People who keep a small flock of hens want clean, whole eggs without visiting the coop several times a day. In an ordinary nest the eggs are trodden on, soiled or pecked. They need a three-bay roll-out nesting box: each hen lays in her own bay, and the egg leaves it by itself for a covered place where it waits for the keeper.

The box hangs on the inside wall of a coop or open shelter, or stands on a shelf against that wall. The keeper reaches it only from the front. Hens weigh 1.8 to 3.5 kg; they crowd into favourite bays and stand on anything flat enough. Droppings and dust mean frequent washing with a hose, so each nest must come off while the rest stays on the wall. The range should later offer smaller and larger boxes without new tooling.

It sells through farm and garden shops in the lower middle of the market, so cost matters a good deal. The maker is a farm-supply firm with sheet-metal, wire and woodworking shops and an assembly hall. Toolmakers, moulders of every sort, coaters and fastener stockists supply it.

| Item | Target or limit |
|---|---|
| Yearly volume | 20,000 boxes |
| Overall width x depth x height | at most 1000 x 600 x 600 mm |
| Mass, empty | at most 4 kg |
| Each bay, clear | at least 230 mm wide and 270 mm deep, entrance 270 mm high |
| Eggs held per bay | at least 6, each 44 x 58 mm |
| Load in the bays | 300 N spread over the three |
| Load wherever a hen can stand outside them | 50 N |
| Wall fixing | 4.2 mm pan-head screws with 8 mm heads |
| Surroundings | sun, damp, -20 to 45 °C |
| Washing | any one nest off and on with one hand tool |

## Design

## What the hens and the keeper ask

Three loads matter. Crowding puts 300 / 3 = 100 N on each nest floor. A 3.5 kg hen puts about 35 N, raised to 50 N for her landing, on whatever she steps on. On the wall, the box hangs forward of its screws, so they are pulled out as well as down.

The egg sets the rest. It must start rolling from rest, pass an opening that a hen can't follow it through, and stop gently.

## Where the egg goes

| Choice | Option | Result |
|---|---|---|
| Collector | behind the nest | needs a hole in the coop wall, as the keeper has only the front |
| | drawer under the nest | adds about 65 mm, so 578 mm high: it fits, but needs a second floor in each bay |
| | **in front, under a lid** | the lid is also the hen's doorstep; 508 mm deep |
| Body | three separate boxes | two more side panels of about 0.27 kg each bring 3.5 kg to about 4.0 kg, with nothing left under the limit |
| | **bays that share panels** | four panels for three bays; any number of bays from the same parts |
| Skin | 0.5 mm steel | about 1.5 m² x 3.9 kg/m² = 5.9 kg, too heavy |
| | **2 mm polypropylene** | 3.5 kg; doesn't rust or soak up water |

The bays stand at a pitch of 280 mm between 15 mm panels, which leaves 265 mm clear. Three bays, the last panel and the pegs on the outer faces come to 3 x 280 + 15 + 2 x 7 = 869 mm.

## A floor that eggs should roll off

Hens need grip, but a ridge can hold an egg. For an egg of 22 mm radius at rest against a rounded ridge 4 mm wide, geometry gives the slope at which it rolls over:

- 1 mm high: 29%, too steep for a nest.
- 0.25 mm high: arccos(29.875 / 30.125) = 7.4°, or 13%.

I take the 0.25 mm ridge and a 16% floor. In front of the nest the fall drops to 3%. At 16% all the way, the collector's low end would lie 20 mm deeper and the eggs would arrive faster. The front wall's rounded foot stops them, at up to about 0.8 m/s. Whether shells survive that, or a knock against a waiting egg, is to be tested; if not, the wall needs a soft buffer, and the rear rib a soft flap that slows the eggs. Five slots of 4 x 25 mm at the lowest line let water out.

The lid's rear rib hangs to 58 mm above the floor. An egg on its side is 44 mm high and passes; a hen's body doesn't.

## A lid that is also a doorstep

The lid lies on the collector's rim on three sides, so the rim carries a hen on its middle. The hinge is loaded at the ends: it takes most of her weight on the last few millimetres at the rear, and holds the lid down against about 50 x 40 / 144 = 14 N when she stands on the front lip. Under the plate are cross ribs 16 mm deep. One rib with its strip of plate, loaded alone at mid-span, would see 50 x 262 / 4 = 3,275 N·mm on about 90 mm³, or 36 MPa, which is past yield. Two spines running front to back therefore tie the ribs together and share the load.

The hinge needs no rod. Two moulded 5 mm pins sit in forks on the tray's rim. Each pin has flats 3.4 mm apart, and the fork's throat is 3.9 mm, so the pin passes only with the lid turned back 130°. The lid is 275 mm wide, wider than the bay, and meets the panels' front faces at 90° + arctan(11 / 155) = 94°. It therefore can't come out in use, but is free once its tray is off. Open, it leans only 4° past upright, and a touch shuts it.

## Nests that drop off the wall

The panels hang on the wall and the trays hang from the panels. Snaps could hold a tray, but the load is lasting and polypropylene creeps, so I use screws. Each tray has five sockets that reach under the panels, three on the left and two on the right. They are staggered, so those of two neighbours interleave under one panel.

Screws of 3.5 x 13 mm go up through a 3 mm seat and cut 13 - 3 - 2.8 = 7.2 mm of full thread. The worst-loaded one carries an estimated 120 N. Over π x 3.5 x 7.2 = 79 mm² that is 1.5 MPa. With five screws out, a tray and its lid drop straight down.

## Panels and the pull on the wall

One panel serves between bays and at either end. Its web, 2 mm thick and about 3 mm where it slants, zigzags between the two faces in four upright bands, which stiffens it and keeps it from warping.

An inner panel carries 100 N of hens at 0.16 m from the wall, 12 N of box at about 0.2 m, and up to 50 N on a lid's corner at 0.48 m: about 42 N·m. Over the 0.35 m from foot to upper screw, that is a pull of 120 N. The rear rim is therefore 3.5 mm thick, with three gussets to the web at the upper keyhole. Each keyhole has a 10 mm entry and a 5 mm slot. A round hole above it takes a screw that stops the box from lifting off.

## Roofs that press on

A roof carries little for long, so here snaps will do. Four forked ears go over 6 mm pegs on the panels. Their throats are 4.5 mm wide, so each barb catches by 0.75 mm. A prop inside each fork stands on the peg; the props and the right flange, which lies on its panel, take a hen's weight. Each left flange laps the neighbour's right one, so dirt can't fall through the seam. Two steps run across the top, and the front skirt is scalloped.

## Materials and processes

At 60,000 to 80,000 of each shape a year, four injection moulds should pay for themselves. The polypropylene is a UV-stabilised impact grade, for the sun and the frost.

| Piece | Count | Material | Process | What it asks of the shape |
|---|---|---|---|---|
| Tray | 3 | PP, grey | injection moulding, a slide on each side for the forks | 5° of taper, sockets open below |
| Lid | 3 | PP, teal | injection moulding, two halves only | pins on the parting line, in open notches |
| Panel | 4 | PP, grey | injection moulding lying flat, slides at rear, foot and top | drafted pockets, cored pegs |
| Roof | 3 | PP, teal | injection moulding, a slide on each side for the forks | drafted skirt, hollow that follows the steps |
| Tray screw | 15 | stainless steel 304 | bought, ISO 7049 ST3.5 x 13 | 2.7 mm pilot holes |

The wall screws are the keeper's.

## Order of assembly

1. Set three trays side by side.
2. Lower a lid, turned back 130°, into each tray's forks and shut it.
3. Stand the four panels on the sockets and drive fifteen screws from below.
4. Press on the roofs from left to right, each lapping the one before.
5. Hang the box and roll a dummy egg down each bay.

## Check against the brief

| Target | Verdict |
|---|---|
| Size | met: 869 x 508 x 513 mm |
| Mass | met: 3.5 kg |
| Bay | met: 245 mm wide at the floor's narrow front, 304 mm deep, entrance 305 mm under the roof's ears and 312 mm at the middle |
| Eggs | met: two rows of four, 4 x 58 = 232 mm in 245 mm and 2 x 44 = 88 mm in about 135 mm, with room for a third row |
| 300 N in the bays | missed as a lasting load: an estimated 12 to 17 MPa at the upper keyholes, against about 6 MPa for good. Short crowding stays under the 25 MPa yield by estimate; to be tested. Before release, each upper keyhole needs a steel bracket that takes the screw's pull in place of the rim and spreads it along the web, with the plastic under 6 MPa, proven under lasting load. The nest floors' own stress under 100 N each has still to be worked out |
| 50 N outside | to be tested on lid and roof; the lid's estimate is under 13 MPa, the roof's is still to be made |
| Wall screws | met: 5 mm slot, 10 mm entry |
| Surroundings | to be tested, frost above all. Missed at the wall fixing: the 840 mm between the end panels moves by about 840 x 0.00015 x 65 = 8 mm, but a 5 mm slot leaves the screw 0.8 mm, so the fixing needs more sideways play |
| Washing | met when the box hangs: five screws, one screwdriver. How many washes the threads in the plastic last is to be tested; if too few, the panels need metal inserts. Missed on a shelf, where the box must first be taken down to reach the screws: for release, each tray must unfasten from the front and slide out forward |
| Volume and cost | the moulds suit 20,000 boxes; not costed, so mould and piece prices must be worked out |

The model doesn't have the two main changes for release yet: it has no steel brackets at the upper keyholes, and its trays still unfasten only from below. Both have to be worked out first. The screw pulls 7 mm to one side of the web, so a bracket must pass on 120 x 7 = 840 N·mm without overloading the 2 mm web, and leave the screw's head free to slide. A tray pulled forward runs its staggered sockets into its neighbour's, so it needs another hold on the panels, one that still carries 100 N of hens.

Weak spots, of which I accept only the last two:

- One hen in each bay gives an estimated 3 to 6 MPa, close to the lasting limit; the brackets must relieve this too.
- An egg laid end-on to the slope may stay put; to be tested, and the floor made steeper if it does.
- A hen might reach the rearmost eggs with her neck; to be tested, with a flap under the rear rib if she can.
- Drips from the skirt land behind the lid and run past the eggs to the drains; the skirt must come forward over the lid.
- The web stands in line with the locking screws, so the driver must lean.
- The leftmost roof's raised flange has no neighbour under it, and leaves a 2.3 mm slit over the end panel.

design.py (build123d, millimetres) builds the pieces and their assembly, and ends with product, the parts list, where each made piece names the folder of its shop programs. Its other words: bodies: what moves as one, the first standing still; joins: how the copies of a body hold; joints: a tree, each at 0 in the pose drawn; holds_by: the pair that keeps a setting, or hand, or load; stops: copies that meet at the end of a range; order: each copy with the way it comes from, and how far; show: about six seconds of the product at work; stands: false if it is held, hung or bolted down; mounted: what a wall, door or bench holds; carries: the load of its use; yearly: how many are made in a year; spec: the ratings, loads, sizes and flows of such a product; turn: leaves its place by turning.

FILE: design.py
"""Three-bay roll-out nesting box: thirteen PP mouldings from four moulds. The trays are screwed on from below."""
from functools import cache
from math import cos, radians, tan

from build123d import *


# Box; y = 0 is the panels' front face
BAYS, PITCH, DEPTH = 3, 280, 310
WALL, ROOT_R, PLAY, DRAFT, RIB_DRAFT = 2, 0.8, 0.3, 1, 0.5
FOOT_Z = 92  # the panels stand at this height
SLOPE = 15  # of the panels' tops

# Panel, from the front corner of its foot
PANEL_T, PANEL_H, POST_R = 15, 323, 1
BANDS, BAND_RUN, BAND_R = 4, 8, 3  # corrugations: their number, the web's run from face to face, its bends
SLANT = 0.6
KEY_X, KEY_ENTRY, KEY_SLOT, KEY_RISE = 0.5, 10, 5, 11  # keyhole, with room round an ISO 7049 ST4.2 pan-head screw
LOCK_D, LOCK_RISE = 5, 23
KEY_ZS = (76, 340)
REAR_T, GUSSET_T, GUSSET_L, GUSSET_RISES = 3.5, 1.2, 25, (-7.5, 17, 29)  # thick rear rim, and gussets at the upper keyhole
PEG_YS = (18, 290)
PEG_DROP, PEG_D, PEG_L = 17, 6, 7
PEG_BORE, BOSS_D = 3.2, 10.5
COLLAR_D, COLLAR_CHAMFER, NECK_L = 10.4, 0.8, 4  # half collar that guides the roof's ear in and keeps it on

# Tray screw, ISO 7049 ST3.5 x 13, and its block in the panel's foot
SCREW_D, SCREW_L, POINT_D, POINT_L, HEAD_D, HEAD_H, HEAD_R = 3.5, 13, 0.7, 2.8, 6.6, 2.9, 1.2
PILOT_D, BLOCK_W, BLOCK_H, BLOCK_R, CORING_W, CORING_L = 2.7, 7.5, 8, 3, 1.8, 3.5

# Tray
TRAY_W = PITCH - PANEL_T - 2 * PLAY
TRAY_FRONT, TRAY_DRAFT, TRAY_R, REAR_R = -158, 5, 10, 6
RIM_Z, REAR_DIP = 87, 2
NEST_FALL, KINK_Y, COLLECTOR_FALL, LOW_Y = 0.16, 15, 0.03, -141  # the floor falls all the way to the front
DRAINS, DRAIN_PITCH, DRAIN_Y, DRAIN_W, DRAIN_L = 5, 50, -130, 4, 25  # slots at its lowest line
RIDGE_Y, RIDGE_ROWS, RIDGE_PITCH, RIDGE_SPAN = 276, 25, 10, 228
RIDGE_W, RIDGE_H = 4, 0.25  # so low that an egg at rest rolls over them
RIDGE_GAP, RIDGE_SHIFT, DIAMOND_ROWS = 17, 16, 8
RIB_T, RIB_H, RUNNERS, RUNNER_PITCH = 0.9, 11, 3, 60  # shallow ribs under the floor
CROSS_Y, CROSS_RIBS, CROSS_PITCH, CROSS_L = 30, 8, 35, 244
FEET_X, FEET_Y, FEET_D, FEET_T = 100, 275, 22, 1.2  # two cored feet keep the rim level on a shelf
SPRUE_Y, SPRUE_D = -20, 4  # stub of the sprue
SOCKETS = ((1, 15), (-1, 62), (-1, 116), (1, 194), (-1, 272))  # side and y of each screw
SOCKET_L, SOCKET_H = 30, 16
SOCKET_T, SEAT_T, HOLE_D, HOLE_SLACK = 1.5, 3, 4, 1.5

# Hinge
HINGE_Y, HINGE_Z, PIN_D = -14, 86, 5
FORK_W, FORK_Z, FORK_RUN = 12, 91, 1
PIN_FLATS, THROAT, FIT_ANGLE = 3.4, 3.9, 130  # a pin passes the throat only with the lid turned back about this far

# Lid, from the hinge's axis
LID_W, LID_H, LID_DRAFT, LID_EDGE_R, LID_CORNER_R, LID_TIP_R = 275, 12, 4, 3, 7, 40
LID_REAR, LID_FRONT, LID_TIP = 3.5, -155, -185
LID_TOP = RIM_Z + WALL - HINGE_Z
NOTCH_X, NOTCH_W, NOTCH_L = 127.5, 7.5, 11.5
TREAD_Y, TREAD_ROWS, TREAD_PITCH = -13, 7, 20.5
TREAD_SPAN, TREAD_L, TREAD_GAP, TREAD_W, TREAD_H = 246, 113, 20, 5, 1.2
GRIP_Y, GRIP_W, GRIP_L, GRIP_SIDE, GRIP_DEPTH, GRIP_TIP_R = -147, 112, 22, 5, 8, 20
LID_RIB_T, SPINES, SPINE_PITCH, FRAME_T, FRAME_Y, GRID_H = 1.2, 2, 90, 1.5, 3, 16  # ribs under the lid
GUARD_W, GUARD_H = 248, 23  # the rear rib leaves room for an egg but not for a hen
LID_OPEN = 94

# Roof, from the front corner of the panels' tops
ROOF_W, HOOD_W, HOOD_LEAN, HOOD_R = PITCH + PANEL_T, 263, 6, 3
EAVE_H, EAVE_R, SKIRT_Y, SKIRT_LEAN, LIP_Z = 26, 6, -5, 5, -6
STEPS, STEP_Y, STEP_PITCH, STEP_R, RISER_RUN, RISER_H, SHINGLE_SLOPE = 2, 98, 104, 4, 8, 13, 9
SCALLOPS, SCALLOP_H, CUSP = 5, 7, 0.27
PIP_Y, PIP_D, PIP_H = 155, 4, 0.8
EAR_W, EAR_T, EAR_TIP, EAR_R = 12.5, 2.3, 8, 2
EAR_BEVEL, EAR_BEVEL_H = 0.9, 3.5
EAR_PLAY, EAR_LIFT, EAR_THROAT, EAR_MOUTH, EAR_LAND = 0.5, 0.4, 4.5, 7.2, 1  # fork in the ear
PROP_W, SLIT_W, SLIT_H = 2, 1.4, 15  # between two slits a prop stands on the peg
LAP = WALL + PLAY  # the left flange lies so high over the panel
UNDER = -40  # the roof's solid forms start this far down

SIDES = (-1, 1)
OUTLINE = [(0, 0), (DEPTH, 0), (DEPTH, PANEL_H + DEPTH * tan(radians(SLOPE))), (0, PANEL_H)]  # of a panel
ROOF_PLANE = Plane.XY.rotated((SLOPE, 0, 0))
COLLECTOR = Plane((0, LOW_Y, 0), x_dir=(1, 0, 0), z_dir=(0, -COLLECTOR_FALL, 1))  # the floor's undersides
NEST = Plane((0, KINK_Y, (KINK_Y - LOW_Y) * COLLECTOR_FALL), x_dir=(1, 0, 0), z_dir=(0, -NEST_FALL, 1))
SEATS = [(side * PITCH / 2, y) for side, y in SOCKETS]


def slope(degrees):
    return tan(radians(degrees))


def symmetric(*half):
    """The corners of an outline, from those of its right half."""
    return [*half, *[(-x, y) for x, y in reversed(half) if x]]


@cache
def low_bar(length, width, height):
    """A low rounded bar along x that lies on z = 0."""
    radius = (width ** 2 / 4 + height ** 2) / (2 * height)
    with BuildPart() as bar:
        with BuildSketch():
            SlotCenterToCenter(length - width, 2 * radius)
            split(bisect_by=Plane.XZ)
        revolve(axis=Axis.X)
        split(bisect_by=Plane.XY.offset(radius - height))
    return Pos(Z=height - radius) * bar.part


# ---------------------------------------------------------------- divider

def open_side(y):
    """The face of a panel that has a pocket at y."""
    return SIDES[int(y * BANDS / DEPTH) % 2]


def pockets(side, wall):
    """The hollows that the corrugated web leaves inside the rim on one face. The first band lies at the right."""
    with BuildPart() as hollows:
        with BuildSketch(Plane.YZ.offset(side * PANEL_T / 2)):
            Polygon(OUTLINE, align=None)
            offset(amount=-wall)
            split(bisect_by=Plane.YZ.offset(DEPTH - wall * REAR_T / WALL), keep=Keep.BOTTOM)
        extrude(amount=side * (wall - PANEL_T), taper=DRAFT)
        fillet(hollows.edges().filter_by(lambda e: side * e.center().X < PANEL_T / 2 - wall), ROOT_R)
        with BuildSketch() as plan:
            web = []
            for band in range(BANDS):
                if SIDES[band % 2] == side:
                    x, run = side * (wall - PANEL_T / 2), BAND_RUN / 2 + SLANT * wall
                else:
                    x, run = side * PANEL_T / 2, BAND_RUN / 2 - SLANT * wall
                web += [(x, band * DEPTH / BANDS + run * (band > 0)), (x, (band + 1) * DEPTH / BANDS - run * (band < BANDS - 1))]
            Polygon(*web[::-side], *[(side * PANEL_T, y) for y in (DEPTH, 0)[::-side]], align=None)
            fillet(plan.vertices().filter_by_position(Axis.Y, 1, DEPTH - 1), BAND_R)
        extrude(amount=2 * PANEL_H, mode=Mode.INTERSECT)
    return hollows.part


def peg_z(y):
    """Height of a peg's axis over the front corner of the panel's top."""
    return y * slope(SLOPE) - PEG_DROP


def peg():
    """A peg on the panel's right face: round on top to spread the ear, square below for its barbs."""
    with BuildPart() as one:
        with BuildSketch(Plane.YZ.offset(PANEL_T / 2 + NECK_L)):
            Circle(COLLAR_D / 2)
        extrude(amount=PEG_L - NECK_L)
        chamfer(one.faces().sort_by(Axis.X)[0].edges(), COLLAR_CHAMFER)
        split(bisect_by=Plane.XY)
        with BuildSketch(Plane.YZ.offset(PANEL_T / 2)):
            Circle(PEG_D / 2)
            Rectangle(PEG_D, PEG_D / 2, align=(Align.CENTER, Align.MAX))
        extrude(amount=PEG_L, taper=RIB_DRAFT)
    return one.part


def wall_holes():
    """Keyholes, each with a hole above it for a screw that stops the box from lifting off."""
    with BuildPart() as holes:
        with BuildSketch(Plane.XZ.offset(-DEPTH)):
            with Locations([(KEY_X, z) for z in KEY_ZS]):
                Circle(KEY_ENTRY / 2)
                with Locations((0, KEY_RISE / 2)):
                    SlotCenterToCenter(KEY_RISE, KEY_SLOT, rotation=90)
                with Locations((0, LOCK_RISE)):
                    Circle(LOCK_D / 2)
        extrude(amount=REAR_T + WALL / 2)
    return holes.part


def gussets():
    """Three ribs that tie the rear rim to the web, where the upper wall screws pull."""
    web, rim = WALL - PANEL_T / 2, DEPTH - REAR_T
    with BuildPart() as ribs:
        with BuildSketch(Plane.YZ.offset(PANEL_T / 2)):
            with Locations([(rim + WALL / 2, KEY_ZS[-1] + rise) for rise in GUSSET_RISES]):
                Rectangle(GUSSET_L, GUSSET_T, align=(Align.MAX, Align.CENTER))
        extrude(amount=WALL / 2 - PANEL_T, taper=-RIB_DRAFT)
        split(bisect_by=Plane((PANEL_T / 2, rim, 0), z_dir=(WALL - GUSSET_L, PANEL_T / 2 - web, 0)))
    return ribs.part


def screw_blocks():
    """Blocks that take the trays' screws. Each stands on the foot and reaches back to the web."""
    with BuildPart() as one:
        with BuildSketch(Plane.YZ.offset(BLOCK_W / 2)):
            with Locations((0, (BLOCK_H + WALL / 2) / 2)):
                Rectangle(BLOCK_W, BLOCK_H - WALL / 2)
        extrude(amount=(WALL - BLOCK_W - PANEL_T) / 2, taper=-DRAFT)
        fillet(one.faces().sort_by(Axis.X)[-1].edges().filter_by(Axis.Z), BLOCK_R)
    return [Pos(Y=y) * Rot(Z=90 - 90 * open_side(y)) * one.part for _, y in SOCKETS]


def foot_holes():
    """Pilot holes for the screws of the trays on both sides, and a coring behind each."""
    with BuildPart() as holes:
        with BuildSketch():
            with Locations([(0, y) for _, y in SOCKETS]):
                Circle(PILOT_D / 2)
        extrude(amount=BLOCK_H + WALL / 2)
        with BuildSketch():
            with Locations([(open_side(y) * (WALL + (CORING_W - PANEL_T) / 2), y) for _, y in SOCKETS]):
                Rectangle(CORING_W, CORING_L)
        extrude(amount=BLOCK_H - WALL, taper=DRAFT)
    return holes.part


def make_divider():
    """A corrugated upright with pegs on both faces. It serves between two bays and at either end."""
    with BuildPart() as upright:
        with BuildSketch(Plane.YZ):
            Polygon(OUTLINE, align=None)
        extrude(amount=PANEL_T / 2, both=True)
        draft(upright.faces().sort_by(Axis.Y)[0], Plane.YZ.offset(PANEL_T / 2), -DRAFT)
        fillet(upright.faces().sort_by(Axis.Y)[0].edges().filter_by(Axis.Z), POST_R)
        add([pockets(side, WALL) for side in SIDES], mode=Mode.SUBTRACT)
        add([gussets(), *screw_blocks()])
        add([wall_holes(), foot_holes()], mode=Mode.SUBTRACT)

        # Cored pegs; a boss crosses the pocket from the web
        for y in PEG_YS:
            axis = Plane((0, y, PANEL_H + peg_z(y)), z_dir=(-open_side(y), 0, 0))
            with BuildSketch(axis.offset(-PANEL_T / 2)):
                Circle(BOSS_D / 2)
            extrude(amount=PANEL_T - WALL / 2, taper=-RIB_DRAFT)
            with Locations(axis.origin):
                add([peg().rotate(Axis.Z, 90 - 90 * side) for side in SIDES])
            with BuildSketch(axis):
                Circle(PEG_BORE / 2)
            extrude(amount=PANEL_T / 2 + PEG_L, both=True, taper=-RIB_DRAFT, mode=Mode.SUBTRACT)
    return upright.part


def make_screw():
    with BuildPart() as screw:
        with BuildSketch(Plane.XZ) as half:
            Polygon((0, -SCREW_L), (POINT_D / 2, -SCREW_L), (SCREW_D / 2, POINT_L - SCREW_L), (SCREW_D / 2, 0),
                    (HEAD_D / 2, 0), (HEAD_D / 2, HEAD_H), (0, HEAD_H), align=None)
            fillet(half.vertices().group_by(Axis.Y)[-1].sort_by(Axis.X)[-1], HEAD_R)
        revolve()
    return screw.part


# ---------------------------------------------------------------- tray

@cache
def tub(inset):
    """The tray's solid form up to the panels' feet, less inset on its walls and floor."""
    with BuildPart() as form:
        with BuildSketch(Plane.XY.offset(FOOT_Z)):
            with Locations((0, (DEPTH + TRAY_FRONT) / 2)):
                Rectangle(TRAY_W - 2 * inset, DEPTH - TRAY_FRONT - 2 * inset)
        extrude(amount=-FOOT_Z - WALL, taper=TRAY_DRAFT)
        split(bisect_by=COLLECTOR.offset(inset))
        split(bisect_by=NEST.offset(inset))
        low = form.edges().filter_by_position(Axis.Z, -WALL, RIM_Z)
        crosswise = low.filter_by(Axis.X).sort_by(Axis.Y)[1:]
        fillet([e for e in low if e not in crosswise and e.center().Y < DEPTH - TRAY_R], TRAY_R - inset)
        fillet(form.faces().sort_by(Axis.Y)[-1].edges().sort_by(Axis.Z)[:-1], REAR_R - inset)
    return form.part


def over_rim(reach):
    """All that lies above the tray's rim, which rises at the hinge's fork and along the panels."""
    fork = [(HINGE_Y + y, z) for y, z in symmetric((FORK_RUN - FORK_W / 2, FORK_Z), (-FORK_W / 2, RIM_Z))]
    rear_y = DEPTH - REAR_R
    with BuildPart() as room:
        with BuildSketch(Plane.YZ):
            Polygon((-reach, RIM_Z), *sorted(fork), (-2 * FORK_RUN, RIM_Z), (-FORK_RUN, FOOT_Z), (rear_y - FORK_RUN, FOOT_Z),
                    (rear_y, FOOT_Z - REAR_DIP), (reach, FOOT_Z - REAR_DIP), (reach, reach), (-reach, reach), align=None)
        extrude(amount=reach, both=True)
    return room.part


def sockets():
    """Boxes, open below, on whose tops the panels are screwed. Those of two neighbours interleave."""
    width = PANEL_T - 2 * PLAY + 2 * WALL
    with BuildPart() as boxes:
        places = [(side * (PITCH / 2 - WALL), y) for side, y in SOCKETS]
        with BuildSketch(Plane.XY.offset(FOOT_Z)):
            with Locations(places):
                Rectangle(width, SOCKET_L)
        extrude(amount=-SOCKET_H, taper=DRAFT)
        with BuildSketch(Plane.XY.offset(FOOT_Z - SOCKET_H)):
            with Locations(places):
                RectangleRounded(width - 2 * SOCKET_T, SOCKET_L - 2 * SOCKET_T, ROOT_R)
        extrude(amount=SOCKET_H - SEAT_T, taper=DRAFT, mode=Mode.SUBTRACT)

        # The front hole of each side is round; the others are slots, for the mouldings' scatter
        with BuildSketch(Plane.XY.offset(FOOT_Z)):
            with Locations(SEATS[:2]):
                Circle(HOLE_D / 2)
            with Locations(SEATS[2:]):
                SlotCenterToCenter(HOLE_SLACK, HOLE_D, rotation=90)
        extrude(amount=-SEAT_T, mode=Mode.SUBTRACT)
    return boxes.part


def underside():
    """A shallow grid of ribs that follows the nest's floor, two feet and the sprue's stub."""
    cross_ys = [CROSS_Y + n * CROSS_PITCH for n in range(CROSS_RIBS)]
    with BuildPart() as ribs:
        with BuildSketch(NEST.offset(-RIB_H)), GridLocations(RUNNER_PITCH, 0, RUNNERS, 1):
            Rectangle(RIB_T, 2 * DEPTH)
        extrude(amount=RIB_H + WALL / 2, taper=-DRAFT)
        split(bisect_by=Plane.XY)
        split(bisect_by=Plane.XZ.offset(-cross_ys[-1]))
        for y in cross_ys:
            floor_z = NEST.origin.Z + (y - KINK_Y) * NEST_FALL
            with BuildSketch(Plane.XY.offset(max(0, floor_z - RIB_H - PLAY))), Locations((0, y)):
                Rectangle(CROSS_L, RIB_T)
            extrude(amount=RIB_H + TRAY_R, taper=-DRAFT)

        # Hollow feet
        feet = [(side * FEET_X, FEET_Y) for side in SIDES]
        with BuildSketch():
            with Locations(feet):
                Circle(FEET_D / 2)
            with Locations((0, SPRUE_Y)):
                Circle(SPRUE_D / 2)
        extrude(amount=RIM_Z, taper=-RIB_DRAFT)
        with BuildSketch(), Locations(feet):
            Circle(FEET_D / 2 - FEET_T)
        extrude(amount=RIM_Z, taper=RIB_DRAFT, mode=Mode.SUBTRACT)
    return ribs.part


def ridge_row(row):
    """One row of the floor's ridges. The gaps shift from row to row, and so form diamonds."""
    end, y = (RIDGE_SPAN + RIDGE_GAP) / 2, RIDGE_Y - KINK_Y - row * RIDGE_PITCH
    gaps = {(way * (row % DIAMOND_ROWS) + n * DIAMOND_ROWS) * RIDGE_SHIFT for way in SIDES for n in (-1, 0, 1)}
    stops = [-end, *sorted(x for x in gaps if abs(x) < end), end]
    return [NEST * Pos((left + right) / 2, y, WALL) * low_bar(right - left - RIDGE_GAP, RIDGE_W, RIDGE_H)
            for left, right in zip(stops, stops[1:]) if right - left > RIDGE_GAP + RIDGE_W]


def make_tray():
    with BuildPart() as tray:
        add([underside(), sockets(), tub(0)])
        add([tub(WALL), over_rim(2 * DEPTH)], mode=Mode.SUBTRACT)

        # A lip on each side wall sets the panel's foot
        with BuildSketch(Plane.XY.offset(FOOT_Z)), GridLocations(TRAY_W - WALL, 0, 2, 1):
            Rectangle(WALL, DEPTH - REAR_R - FORK_RUN, align=(Align.CENTER, Align.MIN))
        extrude(amount=WALL, taper=TRAY_DRAFT)

        # Drains for rain and wash water
        with BuildSketch(Plane.XY.offset(-WALL)), Locations((0, DRAIN_Y)), GridLocations(DRAIN_PITCH, 0, DRAINS, 1):
            SlotOverall(DRAIN_L, DRAIN_W, rotation=90)
        extrude(amount=TRAY_R, mode=Mode.SUBTRACT)

        # Forks for the lid's pins
        with BuildSketch(Plane.YZ.offset(-PITCH / 2)):
            with Locations((HINGE_Y, HINGE_Z)):
                Circle(PIN_D / 2 + PLAY)
                Rectangle(THROAT, FORK_W, align=(Align.CENTER, Align.MIN))
        extrude(amount=PITCH, mode=Mode.SUBTRACT)

        add([one for row in range(RIDGE_ROWS) for one in ridge_row(row)])
    return tray.part


# ---------------------------------------------------------------- lid

def lid_form(inset):
    """The lid's solid form, long at the rear, less inset on its top, sides and front."""
    with BuildPart() as form:
        with BuildSketch(Plane.XY.offset(LID_TOP - LID_H)) as plan:
            Polygon(symmetric((0, LID_TIP), (LID_W / 2, LID_FRONT), (LID_W / 2, LID_REAR + WALL + 2 * inset)), align=None)
            if inset:
                offset(amount=-inset)
            fillet(plan.vertices().group_by(Axis.Y)[1], LID_CORNER_R - inset)
            fillet(plan.vertices().sort_by(Axis.Y)[0], LID_TIP_R - inset)
        extrude(amount=LID_H - inset, taper=LID_DRAFT)
        fillet(form.faces().sort_by(Axis.Z)[-1].edges().sort_by(Axis.Y)[:-1], LID_EDGE_R - inset)
    return form.part


def grip(grow):
    """The triangular finger recess, larger by grow."""
    with BuildPart() as recess:
        with BuildSketch(Plane.XY.offset(LID_TOP - grow / 2)) as plan:
            Polygon(symmetric((0, GRIP_Y - GRIP_L), (GRIP_W / 2, GRIP_Y - GRIP_SIDE), (GRIP_W / 2, GRIP_Y)), align=None)
            fillet(plan.vertices().sort_by(Axis.Y)[1:], WALL)
            fillet(plan.vertices().sort_by(Axis.Y)[0], GRIP_TIP_R)
            if grow:
                offset(amount=grow)
        extrude(amount=-GRIP_DEPTH - grow / 2, taper=LID_DRAFT)
        fillet(recess.faces().sort_by(Axis.Z)[0].edges(), ROOT_R + grow)
    return recess.part


def notches(low):
    """The notches for the tray's forks, from the height low upward."""
    with BuildPart() as room:
        with Locations([(side * (NOTCH_X + NOTCH_W / 2), LID_REAR, low) for side in SIDES]):
            Box(NOTCH_W, NOTCH_L, LID_H, align=(Align.CENTER, Align.MAX, Align.MIN))
    return room.part

def make_lid():
    *rib_ys, frame_front = [TREAD_Y - (row + 0.5) * TREAD_PITCH for row in range(TREAD_ROWS - 1)]
    frame_l = FRAME_Y - frame_front
    with BuildPart() as lid:
        add(lid_form(0))
        split(bisect_by=Plane((0, LID_REAR, LID_TOP - LID_H), z_dir=(0, -1, -slope(RIB_DRAFT))))
        add([lid_form(WALL), notches(-PIN_D)], mode=Mode.SUBTRACT)
        add(grip(WALL))
        add(grip(0), mode=Mode.SUBTRACT)

        # A frame holds the pins and centres the lid in the tray
        with BuildSketch(Plane.XY.offset(LID_TOP - WALL)):
            with Locations((0, FRAME_Y - frame_l / 2)):
                Rectangle(2 * NOTCH_X, frame_l)
                Rectangle(2 * (NOTCH_X - FRAME_T), frame_l - 2 * FRAME_T, mode=Mode.SUBTRACT)
        extrude(amount=WALL - LID_H, taper=RIB_DRAFT)

        # A deeper grid of ribs carries the hen
        with BuildSketch(Plane.XY.offset(LID_TOP - WALL)):
            with Locations((0, FRAME_Y - frame_l / 2)):
                with GridLocations(0, frame_l - FRAME_T, 1, 2):
                    Rectangle(2 * NOTCH_X - FRAME_T, FRAME_T)
                with GridLocations(SPINE_PITCH, 0, SPINES, 1):
                    Rectangle(LID_RIB_T, frame_l - FRAME_T)
            with Locations([(0, y) for y in rib_ys]):
                Rectangle(2 * NOTCH_X - FRAME_T, LID_RIB_T)
        extrude(amount=-GRID_H, taper=RIB_DRAFT)

        # The rear rib hangs lower, and guards the eggs
        with BuildSketch(Plane.XY.offset(LID_TOP - WALL)), Locations((0, FRAME_Y - FRAME_T / 2)):
            Rectangle(GUARD_W, FRAME_T)
        extrude(amount=-GUARD_H, taper=RIB_DRAFT)

        # Pins with two flats
        for side in SIDES:
            with BuildSketch(Plane.YZ.offset(side * (NOTCH_X + NOTCH_W / 2))):
                Circle(PIN_D / 2)
                Rectangle(2 * PIN_D, PIN_FLATS, rotation=FIT_ANGLE - 90, mode=Mode.INTERSECT)
            extrude(amount=NOTCH_W / 2 + PLAY, both=True)

        # Treads: rows of three and of two bars in turn
        short = (TREAD_SPAN - TREAD_L) / 2 - TREAD_GAP
        three = [(0, TREAD_L), *[(side * (TREAD_SPAN - short) / 2, short) for side in SIDES]]
        two = [(side * (TREAD_SPAN - TREAD_L) / 2, TREAD_L) for side in SIDES]
        add([Pos(x, TREAD_Y - row * TREAD_PITCH, LID_TOP) * low_bar(length, TREAD_W, TREAD_H)
             for row in range(TREAD_ROWS) for x, length in (two if row % 2 else three)])
    return lid.part


# ---------------------------------------------------------------- roof

def skirt_y(z):
    return SKIRT_Y + z * slope(SKIRT_LEAN)


def shingle_z(y):
    """Height of the stepped top at y."""
    passed = sum(y > STEP_Y + step * STEP_PITCH for step in range(STEPS))
    return EAVE_H + (y - passed * RISER_RUN) * slope(SHINGLE_SLOPE) + passed * RISER_H


def along_roof(width, lean):
    """A prism that runs up the roof's slope, width across at the panels' tops, its sides leaning in."""
    with BuildPart() as prism:
        with BuildSketch(Plane.XZ.rotated((SLOPE, 0, 0))):
            Polygon(symmetric(*[(width / 2 - z * slope(lean), z) for z in (UNDER, -UNDER)]), align=None)
        extrude(amount=2 * DEPTH, both=True)
    return prism.part


def hood(inset):
    """The solid form of the stepped middle of the roof, less inset on its top and walls."""
    rear = [(DEPTH - (z - DEPTH * slope(SLOPE)) * slope(2 * DRAFT), z) for z in (2 * UNDER, shingle_z(DEPTH))]
    ys = [STEP_Y + step * STEP_PITCH + run for step in range(STEPS) for run in (0, RISER_RUN)]
    front = [(skirt_y(z), z) for z in (shingle_z(SKIRT_Y), 2 * UNDER)]
    with BuildPart() as form:
        with BuildSketch(Plane.YZ) as side:
            Polygon(*rear, *[(y, shingle_z(y)) for y in reversed(ys)], *front, align=None)
            fillet(side.vertices().sort_by(Axis.Y)[2], EAVE_R)
            fillet(side.vertices().filter_by(lambda v: v.X > EAVE_R and v.Y > 0), STEP_R)
            if inset:
                offset(amount=-inset)
        extrude(amount=PITCH / 2, both=True)
        add(along_roof(HOOD_W - 2 * inset, HOOD_LEAN), mode=Mode.INTERSECT)
        left, *_, right = form.faces().sort_by(Axis.X)
        base = form.faces().sort_by(SortBy.AREA)[-1]
        fillet([e for e in left.edges() + right.edges() if e not in base.edges()], HOOD_R - inset)
    return form.part


def ledge(x0, x1, lift, back, rear):
    """The solid under one face of a flange: lift over the panel's top, turning down back behind the skirt's face."""
    top, back = lift / cos(radians(SLOPE)), back / cos(radians(SKIRT_LEAN))
    front = (skirt_y(top) + back) / (1 - slope(SLOPE) * slope(SKIRT_LEAN))
    with BuildPart() as form:
        with BuildSketch(Plane.YZ.offset(x0)) as side:
            Polygon((skirt_y(UNDER) + back, UNDER), (rear, UNDER), *[(y, top + y * slope(SLOPE)) for y in (rear, front)], align=None)
            fillet(side.vertices().sort_by(Axis.Y)[2], lift + ROOT_R)
        extrude(amount=x1 - x0)
    return form.part


def under_roof():
    """All that lies under the roof: its hollow, and the room below the flanges and the scallops."""
    with BuildPart() as room:
        with BuildSketch(Plane.XZ):
            with BuildLine():
                run = Line((-PITCH, LIP_Z), (-HOOD_W / 2, LIP_Z))
                for n in range(SCALLOPS):
                    for part, drop in ((CUSP / 2, CUSP), (1 - CUSP / 2, CUSP), (1, 0)):
                        end = ((n + part) * HOOD_W / SCALLOPS - HOOD_W / 2, LIP_Z - drop * SCALLOP_H)
                        run = TangentArc(run @ 1, end, tangent=run % 1)
                Polyline(run @ 1, (PITCH, LIP_Z), (PITCH, 2 * UNDER), (-PITCH, 2 * UNDER), (-PITCH, LIP_Z))
            make_face()
        extrude(amount=PITCH, both=True)
        add(hood(WALL))
        add(ledge(-PITCH, PITCH, 0, 2 * WALL + PLAY, 2 * DEPTH))
        add(ledge(-PITCH, 2 * WALL - HOOD_W / 2, LAP, WALL, 2 * DEPTH))
    return room.part


def ear_blank(side, y):
    """An ear before its fork is cut, bevelled toward the panel. The left ones reach up to the raised flange."""
    height = 2 * PEG_DROP - EAR_TIP
    with BuildPart() as ear:
        with BuildSketch(Plane.XY.offset(peg_z(y) + height)):
            with Locations((side * (TRAY_W - EAR_T) / 2, y)):
                Rectangle(EAR_T, EAR_W)
        extrude(amount=-height - EAR_TIP, taper=RIB_DRAFT)
        fillet(ear.faces().sort_by(Axis.Z)[0].edges().filter_by(Axis.X), EAR_R)
        split(bisect_by=ROOF_PLANE.offset(WALL * (1 - side / 2)), keep=Keep.BOTTOM)
        tip = (side * (TRAY_W - EAR_T) / 2, y, peg_z(y) - EAR_TIP)
        split(bisect_by=Plane(tip, z_dir=(-side * EAR_BEVEL_H, 0, EAR_BEVEL)))
    return ear.part


def make_roof():
    seat, crown, barb = PEG_D / 2 + EAR_PLAY, EAR_LIFT - EAR_PLAY, -PEG_D / 2 - EAR_LIFT
    with BuildPart() as roof:
        # The left flange is higher and further forward: it laps the neighbour's right one
        add(hood(0))
        add(ledge(-PITCH, 4 * WALL - HOOD_W / 2, LAP + WALL, 0, DEPTH - PLAY))
        add(ledge(HOOD_W / 2 - 4 * WALL, PITCH, WALL, WALL + PLAY, DEPTH - PLAY))
        add(along_roof(ROOF_W, DRAFT), mode=Mode.INTERSECT)
        add(under_roof(), mode=Mode.SUBTRACT)

        # Forked ears stand on the panels' pegs, and their barbs close under them
        add([ear_blank(side, y) for side in SIDES for y in PEG_YS])
        with BuildSketch(Plane.YZ.offset(-PITCH / 2)):
            with Locations([(y, peg_z(y)) for y in PEG_YS]):
                Polygon(symmetric((EAR_MOUTH / 2, -EAR_TIP), (EAR_THROAT / 2, barb - EAR_LAND), (EAR_THROAT / 2, barb), (seat, barb), (seat, crown)), align=None)
                with Locations((0, crown)):
                    Circle(seat)
                with Locations((0, SLIT_H / 2)), GridLocations(PROP_W + SLIT_W, 0, 2, 1):
                    SlotOverall(SLIT_H, SLIT_W, rotation=90)
                Rectangle(PROP_W, PEG_D, align=(Align.CENTER, Align.MIN), mode=Mode.SUBTRACT)
                Circle(PEG_D / 2)
        extrude(amount=PITCH, mode=Mode.SUBTRACT)

        # Pip in the middle; the gate itself lies on the rear wall
        with BuildSketch(Plane.XY.offset(shingle_z(PIP_Y) + PIP_H)):
            with Locations((0, PIP_Y)):
                Circle(PIP_D / 2)
        extrude(amount=-WALL, taper=-2 * DRAFT)
    return roof.part


BAY_XS = [(bay - (BAYS - 1) / 2) * PITCH for bay in range(BAYS)]
PANEL_XS = [(n - BAYS / 2) * PITCH for n in range(BAYS + 1)]

if __name__ == "__main__":
    tray, lid, roof, divider, screw = make_tray(), make_lid(), make_roof(), make_divider(), make_screw()
    assembly = Compound(children=[
        *[Location((x, 0, 0)) * tray for x in BAY_XS],  # Tray
        *[Location((x, HINGE_Y, HINGE_Z)) * lid for x in BAY_XS],  # Lid
        *[Location((x, 0, FOOT_Z)) * divider for x in PANEL_XS],  # Divider
        *[Location((x, 0, FOOT_Z + PANEL_H)) * roof for x in BAY_XS],  # Roof
        *[Location((x + seat, y, FOOT_Z - SEAT_T), (180, 0, 0)) * screw for x in BAY_XS for seat, y in SEATS],  # Tray screw
    ])

NUMBERS = range(1, BAYS + 1)
PANELS = [f"Divider-{n + 1}" for n in range(BAYS + 1)]
SCREWS = [f"Tray screw-{n + 1}" for n in range(BAYS * len(SEATS))]
GREY, TEAL = "#9c9ea5 plastic", "#14828f plastic"
product = {
    "name": "Three-bay roll-out chicken nesting box",
    "yearly": 20000,
    "pieces": {
        "Tray": {"folder": "tray", "material": "PP", "finish": GREY},
        "Lid": {"folder": "lid", "material": "PP", "finish": TEAL},
        "Divider": {"folder": "divider", "material": "PP", "finish": GREY},
        "Roof": {"folder": "roof", "material": "PP", "finish": TEAL},
        "Tray screw": {"bought": f"TAPPING {SCREW_D}x{SCREW_L}", "material": "stainless steel 304", "finish": "stainless steel"},
    },
    "bodies": {"box": ["Tray-1"], **{f"lid {n}": [f"Lid-{n}"] for n in NUMBERS}},
    "joins": [[f"Roof-{n}", upright, "snap"] for n in NUMBERS for upright in PANELS[n - 1:n + 1]],
    # A lid has no catch: it falls shut, or leans open just past upright
    "joints": [{"name": f"lid {n}", "type": "hinge", "on": "box", "moves": f"lid {n}", "at": [x, HINGE_Y, HINGE_Z],
                "axis": [-1, 0, 0], "range": [0, LID_OPEN], "holds_by": "hand"} for n, x in zip(NUMBERS, BAY_XS)],
    "stops": [{"joint": f"lid {n}", "at": at, "between": [f"Lid-{n}", other]}
              for n in NUMBERS for at, other in ((0, f"Tray-{n}"), (LID_OPEN, PANELS[n]))],
    # The lids go in first: a lid turns back far enough to come out only when its tray is unscrewed
    "order": [
        {"put": [f"Tray-{n}" for n in NUMBERS]},
        *[{"put": [f"Lid-{n}"], "turn": {"at": [x, HINGE_Y, HINGE_Z], "axis": [-1, 0, 0], "angle": FIT_ANGLE},
           "from": [0, 0, 1], "travel": 40} for n, x in zip(NUMBERS, BAY_XS)],
        {"put": PANELS, "from": [0, 0, 1], "travel": 30},
        {"put": SCREWS, "from": [0, 0, -1], "travel": 100},
        *[{"put": [f"Roof-{n}"], "from": [0, 0, 1], "travel": 130} for n in NUMBERS],
    ],
    "show": [
        *[{"move": {f"lid {n}": LID_OPEN}, "seconds": 1.2} for n in NUMBERS],
        *[{"move": {f"lid {n}": 0}, "seconds": 0.8} for n in NUMBERS],
    ],
    # The box hangs by its keyholes, on screws that belong to the wall; it can also stand on a shelf
    "stands": False, "mounted": PANELS,
    "carries": [{"on": [f"Tray-{n}" for n in NUMBERS], "newtons": 300}, {"on": ["Lid-2"], "newtons": 50}],
    "spec": {"size": [869, 508, 513], "grams": 3500, "use": "outdoor", "celsius": [-20, 45]},
}
